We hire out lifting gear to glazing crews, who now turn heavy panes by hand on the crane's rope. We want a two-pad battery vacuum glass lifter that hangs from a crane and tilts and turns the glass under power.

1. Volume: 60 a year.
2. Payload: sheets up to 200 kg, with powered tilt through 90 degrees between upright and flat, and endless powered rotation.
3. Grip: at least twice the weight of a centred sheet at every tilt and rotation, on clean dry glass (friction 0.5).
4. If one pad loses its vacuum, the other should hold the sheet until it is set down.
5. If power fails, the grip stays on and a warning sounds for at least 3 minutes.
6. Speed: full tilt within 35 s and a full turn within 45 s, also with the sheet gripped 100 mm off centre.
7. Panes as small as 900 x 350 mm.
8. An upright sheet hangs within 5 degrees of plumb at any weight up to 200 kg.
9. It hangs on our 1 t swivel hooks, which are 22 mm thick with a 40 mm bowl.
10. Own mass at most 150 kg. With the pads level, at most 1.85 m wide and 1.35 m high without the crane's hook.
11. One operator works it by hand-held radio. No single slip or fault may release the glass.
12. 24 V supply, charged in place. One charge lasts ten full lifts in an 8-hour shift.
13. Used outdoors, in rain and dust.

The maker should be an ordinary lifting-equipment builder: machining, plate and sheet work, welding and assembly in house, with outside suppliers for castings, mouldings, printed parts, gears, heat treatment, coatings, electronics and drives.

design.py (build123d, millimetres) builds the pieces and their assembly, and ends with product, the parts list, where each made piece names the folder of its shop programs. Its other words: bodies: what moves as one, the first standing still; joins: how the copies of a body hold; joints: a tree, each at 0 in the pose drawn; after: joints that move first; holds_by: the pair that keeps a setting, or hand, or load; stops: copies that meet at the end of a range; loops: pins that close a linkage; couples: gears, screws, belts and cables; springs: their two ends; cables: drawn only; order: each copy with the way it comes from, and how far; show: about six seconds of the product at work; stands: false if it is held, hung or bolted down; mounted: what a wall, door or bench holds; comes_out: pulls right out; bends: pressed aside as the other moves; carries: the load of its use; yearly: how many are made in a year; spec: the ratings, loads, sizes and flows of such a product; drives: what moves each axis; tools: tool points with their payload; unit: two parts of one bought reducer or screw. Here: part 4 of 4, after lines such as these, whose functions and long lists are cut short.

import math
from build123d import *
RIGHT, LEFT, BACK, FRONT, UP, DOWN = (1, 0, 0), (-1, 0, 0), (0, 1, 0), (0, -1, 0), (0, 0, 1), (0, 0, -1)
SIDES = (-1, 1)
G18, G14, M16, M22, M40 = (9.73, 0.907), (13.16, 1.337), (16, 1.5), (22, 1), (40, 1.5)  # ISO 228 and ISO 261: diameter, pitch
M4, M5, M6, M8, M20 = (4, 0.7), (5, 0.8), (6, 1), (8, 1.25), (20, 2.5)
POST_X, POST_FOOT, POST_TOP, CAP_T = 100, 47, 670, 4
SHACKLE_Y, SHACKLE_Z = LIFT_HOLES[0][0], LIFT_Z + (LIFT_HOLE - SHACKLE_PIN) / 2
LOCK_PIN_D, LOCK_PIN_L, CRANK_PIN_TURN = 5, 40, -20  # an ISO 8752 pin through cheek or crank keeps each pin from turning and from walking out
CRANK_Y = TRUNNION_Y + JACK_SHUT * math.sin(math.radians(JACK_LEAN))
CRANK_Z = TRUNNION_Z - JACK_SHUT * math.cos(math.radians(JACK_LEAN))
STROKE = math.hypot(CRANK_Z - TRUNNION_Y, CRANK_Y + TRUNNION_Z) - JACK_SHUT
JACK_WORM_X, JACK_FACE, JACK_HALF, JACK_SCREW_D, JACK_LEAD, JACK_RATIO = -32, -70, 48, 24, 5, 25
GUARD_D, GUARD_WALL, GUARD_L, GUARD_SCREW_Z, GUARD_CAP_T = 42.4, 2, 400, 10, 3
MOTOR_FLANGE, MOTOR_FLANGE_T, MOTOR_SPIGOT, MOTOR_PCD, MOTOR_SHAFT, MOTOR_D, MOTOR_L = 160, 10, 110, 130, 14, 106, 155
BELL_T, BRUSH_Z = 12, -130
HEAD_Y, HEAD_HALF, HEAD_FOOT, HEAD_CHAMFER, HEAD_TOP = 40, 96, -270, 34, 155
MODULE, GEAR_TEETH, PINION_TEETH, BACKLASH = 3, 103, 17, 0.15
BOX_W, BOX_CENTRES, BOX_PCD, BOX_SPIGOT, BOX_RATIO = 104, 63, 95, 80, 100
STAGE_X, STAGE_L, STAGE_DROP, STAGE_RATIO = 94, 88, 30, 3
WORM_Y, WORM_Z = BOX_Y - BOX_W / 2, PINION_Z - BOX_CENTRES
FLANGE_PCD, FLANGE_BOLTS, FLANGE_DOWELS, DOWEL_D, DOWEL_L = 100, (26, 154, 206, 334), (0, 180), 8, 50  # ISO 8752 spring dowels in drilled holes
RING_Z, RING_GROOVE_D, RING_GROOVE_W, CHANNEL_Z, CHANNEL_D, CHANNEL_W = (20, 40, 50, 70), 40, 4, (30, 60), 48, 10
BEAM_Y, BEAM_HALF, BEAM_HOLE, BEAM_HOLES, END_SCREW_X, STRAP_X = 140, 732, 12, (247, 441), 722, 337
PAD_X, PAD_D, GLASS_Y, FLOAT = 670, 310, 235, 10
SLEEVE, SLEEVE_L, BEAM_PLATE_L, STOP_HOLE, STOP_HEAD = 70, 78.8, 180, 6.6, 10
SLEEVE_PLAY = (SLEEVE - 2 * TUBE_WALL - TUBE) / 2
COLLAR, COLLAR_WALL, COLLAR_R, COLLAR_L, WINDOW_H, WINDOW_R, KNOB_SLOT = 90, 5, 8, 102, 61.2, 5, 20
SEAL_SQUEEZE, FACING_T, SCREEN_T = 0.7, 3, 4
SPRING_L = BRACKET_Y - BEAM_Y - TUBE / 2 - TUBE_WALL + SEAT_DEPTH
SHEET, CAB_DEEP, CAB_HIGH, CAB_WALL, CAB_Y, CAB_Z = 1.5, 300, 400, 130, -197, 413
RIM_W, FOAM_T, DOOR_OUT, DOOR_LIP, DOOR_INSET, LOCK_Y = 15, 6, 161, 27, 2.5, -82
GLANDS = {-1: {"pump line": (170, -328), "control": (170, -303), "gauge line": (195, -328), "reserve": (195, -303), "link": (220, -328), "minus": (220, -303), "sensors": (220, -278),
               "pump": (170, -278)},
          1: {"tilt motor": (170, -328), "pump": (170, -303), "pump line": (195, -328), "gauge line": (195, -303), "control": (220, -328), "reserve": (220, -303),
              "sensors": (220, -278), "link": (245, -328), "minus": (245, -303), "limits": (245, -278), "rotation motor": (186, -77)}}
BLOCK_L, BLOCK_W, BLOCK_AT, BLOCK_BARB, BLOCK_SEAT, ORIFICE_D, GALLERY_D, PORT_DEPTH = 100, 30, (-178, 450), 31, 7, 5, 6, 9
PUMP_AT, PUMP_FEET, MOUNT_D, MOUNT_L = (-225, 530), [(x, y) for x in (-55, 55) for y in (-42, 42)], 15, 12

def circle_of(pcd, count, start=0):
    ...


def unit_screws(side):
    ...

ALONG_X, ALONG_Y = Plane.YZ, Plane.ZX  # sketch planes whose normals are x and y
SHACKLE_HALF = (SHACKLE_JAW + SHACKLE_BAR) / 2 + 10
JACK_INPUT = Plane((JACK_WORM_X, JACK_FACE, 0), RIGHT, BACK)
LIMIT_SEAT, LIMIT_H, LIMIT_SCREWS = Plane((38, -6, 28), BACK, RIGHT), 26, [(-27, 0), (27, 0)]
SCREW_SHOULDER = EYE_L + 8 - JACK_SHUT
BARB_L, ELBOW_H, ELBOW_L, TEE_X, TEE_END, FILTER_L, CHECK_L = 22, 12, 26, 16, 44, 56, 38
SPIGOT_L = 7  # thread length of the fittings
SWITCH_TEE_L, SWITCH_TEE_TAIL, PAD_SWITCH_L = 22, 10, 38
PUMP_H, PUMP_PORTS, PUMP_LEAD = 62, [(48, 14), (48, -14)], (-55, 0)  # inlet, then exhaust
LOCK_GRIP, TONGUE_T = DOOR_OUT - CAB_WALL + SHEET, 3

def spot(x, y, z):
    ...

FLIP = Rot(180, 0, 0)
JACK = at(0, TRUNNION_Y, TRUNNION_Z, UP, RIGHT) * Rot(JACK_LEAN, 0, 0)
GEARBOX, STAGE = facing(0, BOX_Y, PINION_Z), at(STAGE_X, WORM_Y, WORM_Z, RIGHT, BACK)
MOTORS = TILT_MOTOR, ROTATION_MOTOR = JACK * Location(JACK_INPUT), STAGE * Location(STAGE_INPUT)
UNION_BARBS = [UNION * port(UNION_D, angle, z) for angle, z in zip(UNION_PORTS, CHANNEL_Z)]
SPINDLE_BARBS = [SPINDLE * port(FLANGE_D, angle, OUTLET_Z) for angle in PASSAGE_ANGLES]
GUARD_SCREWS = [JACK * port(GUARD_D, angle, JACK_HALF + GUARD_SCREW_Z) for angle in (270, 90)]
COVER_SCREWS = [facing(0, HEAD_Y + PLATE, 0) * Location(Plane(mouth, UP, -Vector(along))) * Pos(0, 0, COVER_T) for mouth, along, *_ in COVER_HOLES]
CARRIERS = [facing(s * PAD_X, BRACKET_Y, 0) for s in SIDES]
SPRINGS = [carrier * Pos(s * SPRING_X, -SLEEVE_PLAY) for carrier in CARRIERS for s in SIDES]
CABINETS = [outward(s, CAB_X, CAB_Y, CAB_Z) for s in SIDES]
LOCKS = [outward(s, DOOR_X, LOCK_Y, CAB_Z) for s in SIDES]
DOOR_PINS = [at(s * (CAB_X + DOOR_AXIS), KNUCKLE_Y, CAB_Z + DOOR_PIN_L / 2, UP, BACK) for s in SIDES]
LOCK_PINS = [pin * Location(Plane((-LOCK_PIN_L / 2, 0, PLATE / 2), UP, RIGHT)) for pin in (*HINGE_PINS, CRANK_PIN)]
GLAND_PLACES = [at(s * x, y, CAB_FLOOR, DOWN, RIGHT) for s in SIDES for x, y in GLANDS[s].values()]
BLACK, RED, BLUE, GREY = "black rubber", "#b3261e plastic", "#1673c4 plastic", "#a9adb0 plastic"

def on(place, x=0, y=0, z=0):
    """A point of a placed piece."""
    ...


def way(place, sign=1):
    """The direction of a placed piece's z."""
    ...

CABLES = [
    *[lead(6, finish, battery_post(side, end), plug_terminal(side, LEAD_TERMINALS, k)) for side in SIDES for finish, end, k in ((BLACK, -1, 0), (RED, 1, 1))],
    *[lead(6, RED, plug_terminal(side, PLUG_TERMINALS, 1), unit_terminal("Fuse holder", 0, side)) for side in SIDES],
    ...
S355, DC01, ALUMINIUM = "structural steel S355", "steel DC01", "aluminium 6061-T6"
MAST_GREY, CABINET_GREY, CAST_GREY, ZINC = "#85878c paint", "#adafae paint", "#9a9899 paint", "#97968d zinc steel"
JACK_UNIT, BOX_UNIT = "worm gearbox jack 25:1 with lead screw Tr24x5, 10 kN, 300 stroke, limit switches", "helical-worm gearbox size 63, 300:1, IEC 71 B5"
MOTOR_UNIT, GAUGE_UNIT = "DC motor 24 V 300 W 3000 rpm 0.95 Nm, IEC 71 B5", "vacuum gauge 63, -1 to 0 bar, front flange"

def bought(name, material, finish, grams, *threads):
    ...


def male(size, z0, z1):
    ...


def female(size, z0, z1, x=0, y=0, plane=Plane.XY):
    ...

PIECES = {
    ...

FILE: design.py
    "Dowel": bought(f"spring pin ISO 8752 {DOWEL_D}x{DOWEL_L}", "spring steel", "blackened steel", 12),
    "Lock pin": bought(f"spring pin ISO 8752 {LOCK_PIN_D}x{LOCK_PIN_L}", "stainless spring steel 301", "stainless steel", 4),
    "Cable clip": bought("rubber-lined P-clip 8, hole 8.4", "steel", BLACK, 8),
    "Spring guide": bought("weld pin ISO 13918 UT 8x15", "mild steel S235", ZINC, 6),
    "Key": bought("parallel key DIN 6885 A 8x7x63", "steel C45", "steel", 27),
    "Bearing cup": bought("taper roller bearing 32008 X, 40x68x19", "bearing steel 100Cr6", "steel", 95),
    "Bearing cone": bought("taper roller bearing 32008 X, 40x68x19", "bearing steel 100Cr6", "steel", 180),
    "Lip seal": bought("shaft seal 50x68x7", "rubber NBR", BLACK, 18),
    "Spindle nut": bought("locknut DIN 981 KM8", "steel", "steel", 85, female(M40, 0, 9)),
    "Tab washer": bought("tab washer DIN 5406 MB8", "steel", "steel", 12),
    "Grease nipple": bought("grease nipple DIN 71412 M6", "steel", ZINC, 4, male(M6, 0, -5)),
    "Clamp knob": bought("star knob 40 with M8x20 stud, 8.8, coned dog point and locking patch", "steel", "black plastic", 28, male(M8, 0, -20)),  # its head is nylon
    "Hose strap": bought("hook-and-loop strap 24 wide", "fabric", "black fabric", 8),
    "Crane hook": {**bought("crane's swivel hook, 1 t", "steel", ZINC, 1300), "prop": True},
    "Shackle bow": bought("bow shackle 3.25 t", "steel", ZINC, 620, female(M20, -SHACKLE_HALF, 20 - SHACKLE_HALF, plane=ALONG_X)),
    "Shackle pin": bought("shackle screw pin 20", "steel", "#b3261e paint", 250, male(M20, 20 - 2 * SHACKLE_HALF, -2 * SHACKLE_HALF - 10)),

    "Jack housing": bought(JACK_UNIT, ALUMINIUM, "aluminium", 2700, *[female(M8, 0, BELL_T, x, y, JACK_INPUT) for x, y in circle_of(MOTOR_PCD, 4, 45)],
                           *[female(M5, s * 19, s * 12, JACK_HALF + GUARD_SCREW_Z, 0, ALONG_Y) for s in SIDES], *[female(M4, 0, -11, x, y, LIMIT_SEAT) for x, y in LIMIT_SCREWS]),
    "Jack limit box": bought(JACK_UNIT, "ABS", "#c4c3b8 plastic", 90),
    "Jack thrust bearing": bought(JACK_UNIT, "steel", "steel", 65),
    "Jack worm bearing": bought(JACK_UNIT, "steel", "steel", 22),
    "Jack worm": bought(JACK_UNIT, "steel", "steel", 160),
    "Jack wheel": bought(JACK_UNIT, "phosphor bronze", "bronze", 330),
    "Jack screw": bought(JACK_UNIT, "steel", "blackened steel", 1400, male(M16, SCREW_SHOULDER, SCREW_SHOULDER - 30)),
    "Motor stator": bought(MOTOR_UNIT, "steel", "#a3a4a9 paint", 3300),
    "Motor rotor": bought(MOTOR_UNIT, "steel", "steel", 1700),
    "Motor bearing": bought(MOTOR_UNIT, "steel", "steel", 45),
    "Brush cover": bought(MOTOR_UNIT, "PA6", "black plastic", 20),
    "Motor joint ring": bought(MOTOR_UNIT, "PA6", "black plastic", 5),
    "Motor end cap": bought(MOTOR_UNIT, "PA6", "black plastic", 3),
    "Gearbox case": bought(BOX_UNIT, "aluminium A380", CAST_GREY, 2900, *[female(M8, 0, 14, x, y) for x, y in circle_of(BOX_PCD, 4, 45)], female(M8, BOX_W, BOX_W - 14, BOX_PCD / 2)),
    "Gearbox output bearing": bought(BOX_UNIT, "steel", "steel", 190),
    "Gearbox oil seal": bought(BOX_UNIT, "rubber NBR", "#12365a plastic", 20),
    "Gearbox worm bearing": bought(BOX_UNIT, "steel", "steel", 105),
    "Gearbox wheel": bought(BOX_UNIT, "phosphor bronze", "bronze", 1900),
    "Gearbox worm": bought(BOX_UNIT, "steel", "steel", 750),
    "Pre-stage case": bought(BOX_UNIT, "aluminium A380", CAST_GREY, 1200),
    "Pre-stage bearing": bought(BOX_UNIT, "steel", "steel", 42),
    "Pre-stage pinion": bought(BOX_UNIT, "steel", "steel", 100),

    "Spindle barb": bought("hose barb G1/8, 8", "brass C360", "nickel", 16, male(G18, 0, -SPIGOT_L)),
    "Block barb": bought("hose barb G1/8, 6", "brass C360", "nickel", 14, male(G18, 0, -SPIGOT_L)),
    "Union barb": bought("hose barb G1/4, 10, with clip", "brass C360", "nickel", 32, male(G14, 0, -SPIGOT_L)),
    "Pad elbow": bought("swivel hose elbow G1/4 with clip", "brass C360", "nickel", 51, male(G14, 0, -SPIGOT_L)),
    "Pad screen": bought("screw-in filter screen G1/4, 100 micron", "stainless steel 304", "stainless steel", 3, male(G14, 0, SCREEN_T)),
    "Switch tee": bought("swivel run tee G1/8 with hose tail and G1/8 port", "brass C360", "nickel", 26, male(G18, 0, -SPIGOT_L), female(G18, SWITCH_TEE_L, SWITCH_TEE_L - 6)),
    "Pad switch": bought("vacuum switch G1/8, closed from -65 kPa, 24 V", "PA6", "black plastic", 40, male(G18, 0, -5)),
    "Drain plug": bought("blanking plug DIN 908 G1/8 with captive seal", "brass C360", "nickel", 6, male(G18, 0, -CAP_T)),
    "Bulkhead": bought("bulkhead hose fitting M16x1.5", "brass C360", "nickel", 45, male(M16, 0, -8)),
    "Reserve tee": bought("distributor G1/4, three G1/8 ports and hose tail", "brass C360", "brass", 90, male(G14, 0, -SPIGOT_L), female(G18, 10, 2, 0, TEE_X, ALONG_X),
                          *[female(G18, s * 10, s * 4, TEE_X, 0, ALONG_Y) for s in SIDES]),
    "Vacuum switch": bought("vacuum switch G1/8, -70 to -78 kPa, 24 V", "PA6", "black plastic", 70, male(G18, 0, -5)),
    "Drain cock": bought("drain cock G1/8", "brass C360", "brass", 35, male(G18, 0, -5)),
    "Tee plug": bought("blanking plug G1/8", "brass C360", "brass", 9, male(G18, 0, -5)),
    "Check valve": bought("check valve G1/8 with swivel hose elbow", "brass C360", "brass", 60, male(G18, 0, -SPIGOT_L)),
    "Filter": bought("vacuum filter G1/8, 40 micron, with water bowl and hose elbow", ALUMINIUM, "aluminium", 80, male(G18, 0, -SPIGOT_L)),
    "Solenoid valve": bought("3/2 vacuum solenoid valve, normally open, flanged with seals, 24 V 5 W", "brass C360", "black plastic", 240),
    "Pump": bought("diaphragm vacuum pump 24 V 60 W, 32 L/min, to -85 kPa", "aluminium A380", "#3a3b3d paint", 1700, *[female(G18, PUMP_H, PUMP_H - PORT_DEPTH, x, y) for x, y in PUMP_PORTS]),
    "Pump tee": bought("swivel hose tee G1/8, 6", "brass C360", "nickel", 20, male(G18, 0, -SPIGOT_L)),
    "Pump elbow": bought("swivel hose elbow G1/8, 6", "brass C360", "nickel", 17, male(G18, 0, -SPIGOT_L)),
    "Silencer": bought("bulkhead exhaust silencer M16x1.5 with hose tail", "brass C360", "nickel", 28, male(M16, 0, -8)),
    # Mounts and buffers are rubber on steel studs
    "Pump mount": bought("anti-vibration mount 15x12 M4", "steel", BLACK, 7, male(M4, 0, -6), female(M4, MOUNT_L, MOUNT_L - 7)),
    "Battery buffer": bought("stop buffer 15x12 M4", "steel", BLACK, 7, male(M4, 0, -6)),
    "Gauge case": bought(GAUGE_UNIT, "stainless steel 304", "chrome", 170),
    "Gauge dial": bought(GAUGE_UNIT, ALUMINIUM, "white paint", 6),
    "Gauge needle": bought(GAUGE_UNIT, ALUMINIUM, "black paint", 1),
    "Gauge glass": bought(GAUGE_UNIT, "PC", "clear", 6),

    "Battery": bought("sealed lead-acid battery 12 V 18 Ah", "ABS", "#2b2c2e plastic", 5400),
    **{name: bought("two-pole keyed connector 50 A", "PC", "#b3261e plastic", 35) for name in ("Battery plug", "Lead plug")},
    "Minus bar": bought("three-stud terminal block 60 A", "PA6", "black plastic", 45),
    "Terminal strip": bought("terminal strip, 9 ways, 10 A", "PA6", "#8b8f94 plastic", 28),
    "Control fuse": bought("fuse holder with 2 A blade fuse, 32 V", "PA6", "black plastic", 15),
    "Fuse box": bought("fuse box, 4 separate ways, with 10, 10, 25 and 25 A blade fuses, 32 V", "PA6", "black plastic", 45),
    "Pump relay": bought("relay 24 V 20 A, coil 1 W with diode", "PA6", "black plastic", 25),
    "Receiver": bought("radio receiver 24 V 1 W, 868 MHz, with aerial socket, serial output and release relay", "ABS", "#d9a514 plastic", 120),
    "Aerial": bought("whip aerial 868 MHz, M16 panel mount", "PA6", "black plastic", 25, male(M16, 0, -8)),
    "Sounder": bought("panel sounder 22 mm with oscillator, 3 to 30 V, 95 dB at 1 m, IP65", "PA6", "black plastic", 15, male(M22, 0, -12)),
    "Charging socket": bought("keyed charging socket 22 mm, 2 poles, 48 V 10 A, with cap", "PA6", "black plastic", 20, male(M22, 0, -12)),
    "Contactor": bought("DC contactor 24 V 80 A, coil 3 W with diode", "PA6", "black plastic", 220),
    "Fuse holder": bought("fuse holder with 40 A strip fuse, 32 V", "PA6", "black plastic", 40),
    "Isolator": bought("battery isolator switch 48 V 60 A, 22 mm panel mount", "PA6", "#b3261e plastic", 110, male(M22, 0, 10)),
    "Tilt switch": bought("inductive limit switch 24 V, NPN, 4 mm range", "PA6", "black plastic", 60),
    "Green button": bought("push button 22 mm, green, two contacts, 24 V 2 A", "PA6", "#0a9e96 plastic", 30, male(M22, 0, -12)),
    "Stop button": bought("emergency stop button 22 mm, latching, 24 V 6 A", "PA6", "#c0281e plastic", 45, male(M22, 0, -12)),
    "Button nut": bought("button locknut M22x1", "PA6", "black plastic", 2, female(M22, 0, 4)),
    "Panel key": bought("tactile switch 6x6x8", "PA6", "black plastic", 1),
    "Key cap": bought("sealing key cap 9x9 with diaphragm", "rubber NBR", "#d5d6d6 plastic", 0.5),
    "Digit": bought("LED digit 14 mm, red, common cathode", "PC", "black plastic", 2),
    "Gland": bought("cable gland M16x1.5, 4 to 10", "PA6", "#7d7d78 plastic", 9, male(M16, 0, -8)),  # its insert closes on the cable, and has two holes for the sensors
    "Breather": bought("membrane vent plug M16x1.5", "PA6", "#7d7d78 plastic", 4, male(M16, 0, -8)),
    **{name: bought("locknut M16x1.5, 20 across flats", "brass C360", "nickel", 5, female(M16, 0, 4)) for name in ("Gland nut", "Breather nut", "Bulkhead nut", "Lock nut", "Aerial nut")},
    "Lock body": bought("quarter-turn lock 16", "zinc", "chrome", 22, male(M16, 0, -24)),
    "Lock core": bought("quarter-turn lock 16", "zinc", "chrome", 22, female(M4, 0.2 - LOCK_GRIP - TONGUE_T, 7 - LOCK_GRIP)),
}


def some(name, count=1, lot=0):
    """Copies of a piece: the lot-th run of count."""
    return [f"{name}-{lot * count + k + 1}" for k in range(count)]


def one(*names, lot=0):
    return [f"{name}-{lot + 1}" for name in names]


def put(copies, way=None, travel=40, **more):
    return {"put": copies, **({"from": list(way), "travel": travel} if way else {}), **more}


def group(name, *steps):
    return {"group": name, "steps": list(steps)}


def copies_in(steps):
    return [copy for step in steps for copy in (copies_in(step["steps"]) if "group" in step else step["put"]) if copy[0] != "@"]


def joined(how, to, copies):
    return [[copy, to, how] for copy in copies]


def round_flange(name, place, travel):
    """A motor flange's bolts or nuts come in from the side, then along their holes."""
    plane = Plane(place)
    return [put(one(name, lot=k), path=[list(plane.z_dir * travel), list(plane.x_dir * x + plane.y_dir * y)]) for k, (x, y) in enumerate(circle_of(MOTOR_PCD, 4, 45))]


def motor_case(k):
    return one("Motor stator", "Motor joint ring", "Motor end cap", lot=k) + some("Motor bearing", 2, k) + some("Brush cover", 4, k)


HANDS = [(0, "Left", LEFT, RIGHT), (1, "Right", RIGHT, LEFT)]  # lot, name, outward, inward
JACK_CASE = one("Jack housing", "Jack limit box") + some("Jack thrust bearing", 2) + some("Jack worm bearing", 2)
BOX_CASE = one("Gearbox case", "Pre-stage case", "Pre-stage bearing") + some("Gearbox output bearing", 2) + some("Gearbox oil seal", 2) + some("Gearbox worm bearing", 2)

MAST_STEPS = [
    put(one("Post")), put(one("Cross tube"), RIGHT), put(one("Post", lot=1), RIGHT),
    *[step for k, _, out, into in HANDS for step in (
        put(one("Drain cap", lot=k), DOWN), put(one("Post cap", lot=k), UP), put(one("Inner cheek", lot=k), into),
        put(one("Outer cheek", "Port boss", lot=k) + some("Side stud", 4, k), out), put(some("Foot stud", 4, k), FRONT))],
    put(one("Lifting plate"), UP, 80), put(one("Tie plate"), BACK), put(one("Cable tab"), FRONT), put(some("Drain plug", 2), DOWN)]

BEAM_GROUP = group(
    "beam", put(one("Beam")), put(one("Beam plate"), FRONT),
    group("spindle", put(one("Spindle")), put(some("Dowel", 2), BACK, 60), put(some("Passage plug", 2), FRONT), put(some("Rear plug", 2), BACK)),
    put(["@spindle"], FRONT), put(one("Gear"), FRONT, 200), put(some("Flange screw", 4), BACK, 60),
    *[put(one("Spindle barb", lot=k), way(barb)) for k, barb in enumerate(SPINDLE_BARBS)])

GEARMOTOR_GROUP = group(
    "gearmotor", put(BOX_CASE + one("Gearbox wheel", "Gearbox worm", "Pre-stage pinion")), put(one("Gearbox flange"), BACK), put(some("Gearbox screw", 4), BACK),
    put(motor_case(1) + one("Motor rotor", lot=1), RIGHT), *round_flange("Rotation motor bolt", ROTATION_MOTOR * FLIP, 35), *round_flange("Motor nut", ROTATION_MOTOR, 9),
    group("pinion", put(one("Pinion")), put(one("Key"), DOWN)), put(["@pinion"], BACK, 130), put(one("End washer", lot=1), FRONT), put(one("End screw", lot=1), FRONT))


def pad_steps(k, hand, out, _):
    return [
        group(f"{hand} carrier", put(one("Pad bracket", lot=k)), put(some("Spring guide", 2, k), FRONT), put(one("Collar", lot=k), FRONT),
              group(f"{hand} pad", put(one("Pad plate", lot=k)), put(one("Pad seal", "Pad facing", lot=k), BACK), put(one("Pad screen", lot=k), FRONT),
                    put(one("Pad elbow", lot=k), FRONT)), put([f"@{hand} pad"], BACK),
              put(some("Pad washer", 6, k), FRONT), put(some("Pad bolt", 6, k), FRONT), put(some("Pad spring", 2, k), FRONT, 110),
              group(f"{hand} sleeve", put(one("Sleeve", lot=k)), put(one("Doubler", lot=k), DOWN)), put([f"@{hand} sleeve"], path=[[0, -1.8, 0], [0, 0, 2], [0, -90, 0]])),
        put([f"@{hand} carrier"], out, 130), put(one("Clamp knob", lot=k), DOWN), put(one("Stop screw", lot=k), FRONT),
        put(one("Stop nut", lot=k), path=[[0, 10, 0], [40 * out[0], 0, 0]]), put(one("Hose strap", lot=k), in_place="wound")]


HEAD_GROUP = group(
    "head", put(one("Head plate")), put(one("Hub"), FRONT), put(some("Hinge lug", 4) + some("Crank", 2), FRONT), put(some("Limit cam", 2), FRONT),
    *[step for k, _, out, into in HANDS for step in (put(one("Bush", lot=2 * k), into, 14), put(one("Bush", lot=2 * k + 1), out))],
    put(some("Flange dowel", 2), FRONT), put(one("Bearing cup", "Bearing cone"), BACK), put(one("Lip seal"), BACK), BEAM_GROUP, put(["@beam"], BACK, 180),
    put(one("Bearing cup", "Bearing cone", lot=1), FRONT, 110), put(one("Tab washer"), FRONT, 100), put(one("Spindle nut"), FRONT, 100),
    group("union", put(one("Union housing")), *[put([ring], FRONT, 80) for ring in some("O-ring", len(RING_Z))]), put(["@union"], FRONT, 100), put(some("Union screw", 4), FRONT, 90),
    *[put(one("Union barb", lot=k), way(barb), 20) for k, barb in enumerate(UNION_BARBS)], put(one("End washer"), FRONT), put(one("End screw"), FRONT), put(one("Grease nipple"), UP),
    GEARMOTOR_GROUP, put(["@gearmotor"], FRONT, 200), put(some("Ear screw", 3), FRONT, 130), put(one("Cable clip"), FRONT), put(one("Clip bolt"), FRONT), put(one("Pinion guard"), DOWN, 160),
    *[step for k, screw in enumerate(COVER_SCREWS) for step in (
        group(f"guard screw {k + 1}", put(one("Guard screw", lot=k)), put(one("Guard nut", lot=k), way(screw, -1), 20)), put([f"@guard screw {k + 1}"], way(screw), 20))],
    *[step for hand in HANDS for step in pad_steps(*hand)])

JACK_GROUP = group(
    "jack", put(JACK_CASE + one("Jack worm", "Jack wheel", "Jack screw")), put(some("Limit box screw", 2), RIGHT), put(one("Eye nut"), way(JACK, -1)),
    group("eye", put(one("Rod eye")), put(["Bush-7"], LEFT), put(["Bush-8"], RIGHT)), put(["@eye"], way(JACK, -1)),
    group("guard", put(one("Guard tube")), put(one("Guard cap"), way(JACK))), put(["@guard"], way(JACK), 330),
    *[put(one(name, lot=k), way(screw), 15) for k, screw in enumerate(GUARD_SCREWS) for name in ("Tube washer", "Tube screw")],
    put(motor_case(0) + one("Motor rotor"), way(TILT_MOTOR, -1)), *round_flange("Tilt motor bolt", TILT_MOTOR * FLIP, 25),
    *[step for k, hand, out, into in HANDS for step in (
        group(f"{hand} bracket", put(one("Trunnion foot", lot=k)), put(one("Trunnion ear", lot=k), FRONT), put(one("Bush", lot=4 + k), into)), put([f"@{hand} bracket"], out, 60))])

PANEL_GROUP = group(
    "panel", put(one("Panel case")), put(one("Panel window") + some("Key cap", 3), BACK), group("controller", put(one("Controller board")), put(some("Panel key", 3) + some("Digit", 2), FRONT)),
    put(["@controller"], BACK), put(some("Controller screw", 4), BACK))


def cabinet_steps(k, hand, out, into):
    lefts, screws = len(GLANDS[-1]), len(unit_screws(-1))
    through_door = [200 * out[0], 0, 0]
    mine = lambda name, split, count: some(name, count)[split:] if k else some(name, split)
    if k:
        equipment = [put(some("Standoff", 8), into), put(one("Contactor", "Control fuse", "Fuse box", "Minus bar") + some("Driver board", 2), out), put(some("Driver screw", 8), out)]
        front = [put(one("Panel gasket"), FRONT), PANEL_GROUP, put(["@panel"], FRONT), put(some("Panel screw", 4), FRONT), put(some("Panel nut", 4), path=[[0, 12, 0], [15, 0, 0], [0, 9, 0], through_door]),
                 put(one("Green button"), FRONT), put(one("Button nut"), BACK, 35),
                 put(one("Charging socket"), BACK), put(one("Button nut", lot=2), path=[[0, -26, 0], through_door]),
                 put(one("Sounder"), DOWN), put(one("Button nut", lot=3), path=[[0, 0, 25], [0, -5, 0], through_door]),
                 put(one("Isolator"), path=[[0, -45, 0], through_door]), put(one("Button nut", lot=4), BACK)]
        stop = [put(one("Stop button"), out), put(one("Button nut", lot=1), into)]
        rear_gland = [put(one("Gland nut", lot=len(GLAND_PLACES) - 1), path=[[0, 0, 20], through_door])]
    else:
        equipment = [put(some("Pump mount", 4) + one("Receiver", "Terminal strip", "Pump relay"), out), put(one("Pump"), out),
                     put(some("Pump washer", 4), out, 70), put(some("Pump screw", 4) + one("Pump tee", "Pump elbow"), out, 70)]
        front = [put(some("Gauge gasket", 2), FRONT), *[put(one("Gauge case", "Gauge dial", "Gauge needle", "Gauge glass", lot=g), FRONT, 60) for g in (0, 1)],
                 put(some("Gauge screw", 6), FRONT), put(some("Gauge nut", 6), BACK, 25),
                 put(one("Silencer"), BACK), put(one("Breather nut", lot=2), path=[[0, -30, 0], through_door]),
                 put(one("Aerial"), BACK), put(one("Aerial nut"), path=[[0, -26, 0], through_door])]
        stop = rear_gland = []
    return [
        put(one("Reserve tee", "Tilt switch", lot=k), out), put(some("Switch screw", 2, k), out), put(one("Vacuum switch", lot=k), FRONT),
        put(one("Drain cock", lot=k), DOWN, 15), put(one("Tee plug", lot=k), UP, 15), put(some("Spacer", 4, k), out),
        group(f"{hand} side", put(one("Side plate", lot=k)), put(some("Cabinet stud", 4, k), out)), put([f"@{hand} side"], out), put(some("Side nut", 4, k), out),
        group(f"{hand} box", put(one(f"{hand} cabinet")), put(one("Cabinet rim", lot=k), out), put(some("Knuckle foot", 2, k), out), put(some("Knuckle", 2, k), out),
              put(one("Door gasket", lot=k), out), put(one("Breather", lot=k), BACK), put(one("Breather nut", lot=k), path=[[0, -30, 0], [0, 0, -20], through_door]),
              put(mine("Gland", lefts, len(GLAND_PLACES)), DOWN), put(mine("Gland nut", lefts, len(GLAND_PLACES) - 1), path=[[0, 0, 20], [0, 20, 0], through_door]), *rear_gland),
        put([f"@{hand} box"], out), put(some("Spacer", 4, 2 + k), out, 160),
        group(f"{hand} equipment", put(one(f"{hand} back plate")), *equipment, put(one("Battery plug", "Lead plug", lot=k), out),
              put(one("Fuse holder", lot=k) + some("Battery buffer", 2, k) + some("Battery liner", 2, k) + some("Battery pillar", 2, k), out),
              put(mine("Unit screw", screws, screws + len(unit_screws(1))) + some("Plug screw", 2, k), out, 60),
              group(f"{hand} valves", put(one("Valve block", lot=k)), put(one("Check valve", lot=k), FRONT), put(one("Filter", lot=k), BACK), put(one("Block barb", "Switch tee", lot=k), out),
                    put(one("Solenoid valve", lot=k), out), put(some("Valve screw", 2, k), out, 70)),
              put([f"@{hand} valves"], out, 80), put(some("Block screw", 2, k), out, 70), put(one("Pad switch", lot=k), out)),
        put([f"@{hand} equipment"], out, 160), put(some("Cabinet nut", 4, k), out, 160), put(one("Bulkhead", lot=k), DOWN),
        put(one("Bulkhead nut", lot=k), path=[[0, 0, 25], [0, -16, 0], through_door]), *front,
        put(one("Battery", lot=k), out, 160), group(f"{hand} strap", put(one("Battery strap", lot=k)), put(some("Battery liner", 2, 2 + k), into)),
        put([f"@{hand} strap"], out, 160), put(some("Strap screw", 2, k), out, 160),
        group(f"{hand} door", put(one(f"{hand} door")), put(one("Door strip", lot=k), into), put(one("Lock body", "Lock core", lot=k), out, 50), put(one("Lock nut", lot=k), into, 50),
              put(one("Lock tongue", lot=k), into), put(one("Tongue screw", lot=k), into), *stop),
        # The tongue is hooked behind the rim, and the hinge side swung onto the knuckles
        put([f"@{hand} door"], turn={"at": on(CABINETS[k], CAB_DEEP / 2 - RIM_W, 0, CAB_WALL - SHEET), "axis": [0, 0, out[0]], "angle": 5}, path=[[0, -14, 0], [80 * out[0], 0, 0]]),
        put(one("Door pin", lot=k), UP, 420), put(some("Door clip", 2, k), FRONT, 30)]


# Screws in metal without a locking nut or washer take medium thread lock; plugs, fittings and the cabinet studs take thread sealant.
ORDER = [
    *MAST_STEPS, HEAD_GROUP, put(["@head"], BACK, 200), *[put(one("Hinge pin", lot=k), out, 100) for k, _, out, _ in HANDS], put(some("Pin clip", 2), FRONT), put(some("Lock pin", 2), FRONT, 60),
    JACK_GROUP, put(["@jack"], FRONT, 150), *[put(some("Foot nut", 4, k), path=[[0, -14, 0], [120 * out[0], 0, 0]]) for k, _, out, _ in HANDS],
    put(one("Crank pin"), RIGHT, 70), put(one("Pin clip", lot=2), BACK), put(one("Lock pin", lot=2), way(LOCK_PINS[2]), 50),
    *[step for hand in HANDS for step in cabinet_steps(*hand)],
    put(one("Handle"), FRONT), put(one("Tie rod"), RIGHT, 330), *[put(one("Handle nut", lot=k), out) for k, _, out, _ in HANDS],
    put(one("Crane hook"), UP), put(one("Shackle bow"), path=[[0, 0, 18], [0, -90, 0]]), put(one("Shackle pin"), RIGHT, 100)]

MOVING = {
    "head": one("Head plate", "Hub", "Crank pin", "Gearbox flange", "Pinion guard", "Lip seal", "Grease nipple", "Union housing", "Cable clip", "Clip bolt") + one("Pin clip", "Lock pin", lot=2) + BOX_CASE + motor_case(1) + [
        copy for name, count in (("Hinge lug", 4), ("Crank", 2), ("Limit cam", 2), ("Bush", 4), ("Bearing cup", 2), ("Flange dowel", 2), ("O-ring", len(RING_Z)), ("Union screw", 4), ("Union barb", 2),
                                 ("Gearbox screw", 4), ("Ear screw", 3), ("Guard screw", 2), ("Guard nut", 2), ("Rotation motor bolt", 4), ("Motor nut", 4)) for copy in some(name, count)],
    "beam": copies_in([BEAM_GROUP]) + one("Tab washer", "Spindle nut", "End washer", "End screw") + [
        copy for name in ("Bearing cone", "Stop screw", "Stop nut", "Hose strap") for copy in some(name, 2)],
    "pinion": one("Pinion", "Key", "Gearbox wheel") + one("End washer", "End screw", lot=1),
    "worm": one("Gearbox worm"),
    "rotation rotor": ["Motor rotor-2", "Pre-stage pinion-1"],
    "jack": JACK_CASE + motor_case(0) + one("Guard tube", "Guard cap") + some("Tube washer", 2) + some("Tube screw", 2) + some("Limit box screw", 2) + some("Tilt motor bolt", 4),
    "ram": one("Jack screw", "Eye nut", "Rod eye") + some("Bush", 2, 3),
    "jack wheel": one("Jack wheel"),
    "tilt rotor": one("Motor rotor", "Jack worm"),
    **{f"{hand.lower()} carrier": one("Sleeve", "Doubler", lot=k) + some("Pad spring", 2, k) for k, hand, *_ in HANDS},
    **{f"{hand.lower()} knob": one("Clamp knob", lot=k) for k, hand, *_ in HANDS},
    **{f"{hand.lower()} pad": one("Collar", "Pad bracket", "Pad plate", "Pad seal", "Pad facing", "Pad elbow", "Pad screen", lot=k) + some("Spring guide", 2, k) + some("Pad washer", 6, k) + some("Pad bolt", 6, k)
       for k, hand, *_ in HANDS},
    **{f"{hand.lower()} door": one(f"{hand} door") + one("Door strip", "Door pin", "Lock body", "Lock nut", lot=k) + some("Door clip", 2, k) + k * ["Stop button-1", "Button nut-2"] for k, hand, *_ in HANDS},
    **{f"{hand.lower()} lock": one("Lock core", "Lock tongue", "Tongue screw", lot=k) for k, hand, *_ in HANDS},
}
RIGGING = one("Crane hook", "Shackle bow", "Shackle pin")
MAST = [copy for copy in copies_in(ORDER) if copy not in sum(MOVING.values(), RIGGING)]


def hinge(name, parent, body, point, axis, **more):
    return {"name": name, "type": "hinge", "on": parent, "moves": body, "at": point, "axis": list(axis), **more}


DOOR_OPEN = 116
SPREAD = [PAD_X + COLLAR / 2 - END_SCREW_X + STOP_HEAD / 2, PAD_X - COLLAR / 2 - BEAM_PLATE_L / 2]  # from the stop screw to the beam plate; a carrier locks at the three stations
product = {
    "name": "Battery vacuum glass lifter, 200 kg, with powered rotation and tilt",
    "yearly": 60,
    "pieces": PIECES,
    "bodies": {"hook": RIGGING, "mast": MAST, **MOVING},
    "joins": [  # MIG fillet welds; TIG on the cabinets and the guard tube; drawn-arc studs
        ["Shackle bow-1", "Crane hook-1", "linked"], ["Lifting plate-1", "Cross tube-1", "weld"], ["Cable tab-1", "Inner cheek-2", "weld"],
        *joined("weld", "Head plate-1", one("Hub") + some("Hinge lug", 4) + some("Crank", 2) + some("Limit cam", 2)),
        *joined("weld", "Hub-1", some("Crank", 2)), ["Beam plate-1", "Beam-1", "weld"], ["Guard cap-1", "Guard tube-1", "weld"],
        *joined("glue", "Panel case-1", one("Panel window") + some("Key cap", 3)),
        *[[bush, seat, "press"] for bush, seat in zip(some("Bush", 8), some("Hinge lug", 4) + some("Trunnion ear", 2) + 2 * one("Rod eye"))],
        *joined("press", "Hub-1", some("Bearing cup", 2) + one("Lip seal")), *joined("press", "Spindle-1", some("Dowel", 2)),
        *joined("press", "Head plate-1", some("Flange dowel", 2)), *[[pin, seat, "press"] for pin, seat in zip(some("Lock pin", 3), [*some("Outer cheek", 2), "Crank-2"])],
        *joined("solder", "Controller board-1", some("Panel key", 3) + some("Digit", 2)),
        *joined("press", "Right back plate-1", some("Standoff", 8)),  # their heads clinch into the plate
        *[join for k, hand, *_ in HANDS for join in (
            *joined("weld", f"Post-{k + 1}", one("Cross tube", "Tie plate") + one("Port boss", "Inner cheek", "Outer cheek", "Post cap", "Drain cap", lot=k) + some("Side stud", 4, k) + some("Foot stud", 4, k)),
            *joined("weld", f"Trunnion foot-{k + 1}", one("Trunnion ear", lot=k)), *joined("weld", f"Side plate-{k + 1}", some("Cabinet stud", 4, k)),
            *joined("weld", f"{hand} cabinet-1", one("Cabinet rim", lot=k) + some("Knuckle", 2, k)), *joined("glue", f"Cabinet rim-{k + 1}", one("Door gasket", lot=k)),
            *[[foot, to, "weld"] for foot, knuckle in zip(some("Knuckle foot", 2, k), some("Knuckle", 2, k)) for to in (knuckle, f"Cabinet rim-{k + 1}")],
            *joined("weld", f"{hand} door-1", one("Door strip", lot=k)), one("Doubler", "Sleeve", lot=k) + ["weld"], one("Pad facing", "Pad plate", lot=k) + ["glue"],
            *joined("weld", f"Pad bracket-{k + 1}", one("Collar", lot=k) + some("Spring guide", 2, k)), *joined("snap", f"Pad plate-{k + 1}", one("Pad seal", lot=k)),
            *joined("glue", f"{hand} back plate-1", some("Battery liner", 2, k)), *joined("glue", f"Battery strap-{k + 1}", some("Battery liner", 2, 2 + k)),
            *joined("tie", "Beam-1", one("Hose strap", lot=k)),
            *joined("press", f"Gauge case-{k + 1}", one("Gauge needle", lot=k)))]],  # a needle sits on the spindle of its gauge, which turns it
    "joints": [
        hinge("swing", "hook", "mast", spot(0, SHACKLE_Y, SHACKLE_Z), RIGHT, range=[-30, 30], holds_by="load"),  # it hangs free, and also sways sideways and turns with the hook
        hinge("tilt", "mast", "head", spot(0, 0, 0), LEFT, range=[0, 90]),
        hinge("rotation", "head", "beam", spot(0, HEAD_Y, 0), BACK),
        hinge("pinion", "head", "pinion", on(GEARBOX), BACK),
        hinge("worm", "head", "worm", spot(0, WORM_Y, WORM_Z), RIGHT),
        hinge("rotation rotor", "head", "rotation rotor", on(ROTATION_MOTOR), RIGHT),
        hinge("trunnion", "mast", "jack", on(JACK), RIGHT),
        {"name": "stroke", "type": "slide", "on": "jack", "moves": "ram", "at": on(JACK), "axis": way(JACK, -1), "range": [0, math.ceil(STROKE)]},
        hinge("jack wheel", "jack", "jack wheel", on(JACK), way(JACK)),
        hinge("tilt rotor", "jack", "tilt rotor", on(TILT_MOTOR), way(TILT_MOTOR)),
        *[joint for k, hand, out, into in HANDS for side in [hand.lower()] for joint in (
            {"name": f"{side} spread", "type": "slide", "on": "beam", "moves": f"{side} carrier", "at": spot(out[0] * PAD_X, BEAM_Y, 0), "axis": into, "range": SPREAD,
             "after": {f"{side} knob": 1800}, "holds_by": [f"Clamp knob-{k + 1}", "Beam-1"]},
            {"name": f"{side} knob", "type": "screw", "on": f"{side} carrier", "moves": f"{side} knob", "at": spot(out[0] * PAD_X, BEAM_Y - SLEEVE_PLAY, -SLEEVE / 2), "axis": DOWN,
             "pitch": M8[1], "range": [0, 3600], "comes_out": True},
            {"name": f"{side} float", "type": "slide", "on": f"{side} carrier", "moves": f"{side} pad", "at": on(CARRIERS[k]), "axis": FRONT,
             "range": [0, FLOAT]},  # the pad also rocks a degree or two in its play
            hinge(f"{side} door", "mast", f"{side} door", on(DOOR_PINS[k]), (0, 0, -out[0]), range=[0, DOOR_OPEN], after={f"{side} lock": 90}),
            hinge(f"{side} lock", f"{side} door", f"{side} lock", on(LOCKS[k]), out, range=[0, 90], holds_by=one("Lock body", "Lock core", lot=k)))]],
    "loops": [{"between": ["ram", "head"], "at": spot(0, CRANK_Y, CRANK_Z), "axis": RIGHT}],
    "stops": [stop for k, hand, *_ in HANDS for stop in (
        *[{"joint": f"{hand.lower()} float", "at": end, "between": [f"Collar-{k + 1}", "Beam-1"]} for end in (0, FLOAT)],
        *[{"joint": f"{hand.lower()} spread", "at": end, "between": [f"Collar-{k + 1}", stop]} for end, stop in zip(SPREAD, (f"Stop screw-{k + 1}", "Beam plate-1"))],
        {"joint": f"{hand.lower()} door", "at": DOOR_OPEN, "between": one(f"{hand} door", f"{hand} cabinet")})],
    "couples": [
        {"follows": "pinion", "drive": "rotation", "ratio": -GEAR_TEETH / PINION_TEETH, "between": ["Pinion-1", "Gear-1"]},
        {"follows": "worm", "drive": "pinion", "ratio": BOX_RATIO, "between": ["Gearbox worm-1", "Gearbox wheel-1"], "unit": True},
        {"follows": "rotation rotor", "drive": "worm", "ratio": -STAGE_RATIO, "between": ["Pre-stage pinion-1", "Gearbox worm-1"], "unit": True},
        {"follows": "jack wheel", "drive": "stroke", "ratio": 360 / JACK_LEAD, "between": ["Jack wheel-1", "Jack screw-1"], "unit": True},
        {"follows": "tilt rotor", "drive": "jack wheel", "ratio": JACK_RATIO, "between": ["Jack worm-1", "Jack wheel-1"], "unit": True}],
    "bends": [pair for k, hand, *_ in HANDS for pair in (
        one("Door gasket", lot=k) + one(f"{hand} door"), one("Door gasket", "Door strip", lot=k),
        # A hose strap is undone to let the carrier pass, and wound on again behind it
        *[[f"Hose strap-{k + 1}", copy] for copy in one("Collar", "Sleeve", "Clamp knob", lot=k) + some("Pad spring", 2, k)])],
    "springs": [{"copy": f"Pad spring-{k + 1}", "from": [f"{side} pad", on(place)], "to": [f"{side} carrier", on(place, z=SPRING_L)]}
                for k, (place, side) in enumerate(zip(SPRINGS, ("left", "left", "right", "right")))],
    # Tilt: 0.95 Nm through 25:1 (60%) and a 5 mm lead (35%) is 6.3 kN, on a lever of 125 at least. Rotation: 0.95 Nm through 1818:1 (38%).
    "drives": [{"joint": "tilt", "by": ["Motor stator-1", "Motor rotor-1"], "rated": 780, "peak": 980, "speed": 3.2},
               {"joint": "rotation", "by": ["Motor stator-2", "Motor rotor-2"], "rated": 600, "peak": 750, "speed": 9.9}],
    "tools": [{"on": "Beam-1", "at": spot(0, GLASS_Y, 0), "payload_kg": 200}],
    "carries": [{"on": some("Pad plate", 2), "newtons": 1962}],
    "cables": CABLES,
    "order": ORDER,
    "show": [{"move": {"tilt": 90, "swing": 6}, "seconds": 2}, {"move": {"left float": FLOAT, "right float": FLOAT}, "seconds": 0.4}, {"move": {"left float": 0, "right float": 0}, "seconds": 0.4},
             {"move": {"tilt": 0, "swing": 0}, "seconds": 2}, {"move": {"rotation": 360}, "seconds": 3}],
    "stands": False,
    "mounted": ["Crane hook-1"],  # by the crane's rope
    "spec": {"size": [2 * PAD_X + PAD_D, None, None], "volts": 24,
             "grams": 125000,
             "flows": [{"of": "air", "bar": -0.78, "in": on(inlet, z=-PORT_DEPTH), "out": on(outlet, z=-PORT_DEPTH), "bore": 4} for inlet, outlet in zip(SPINDLE_BARBS, UNION_BARBS)]},
}
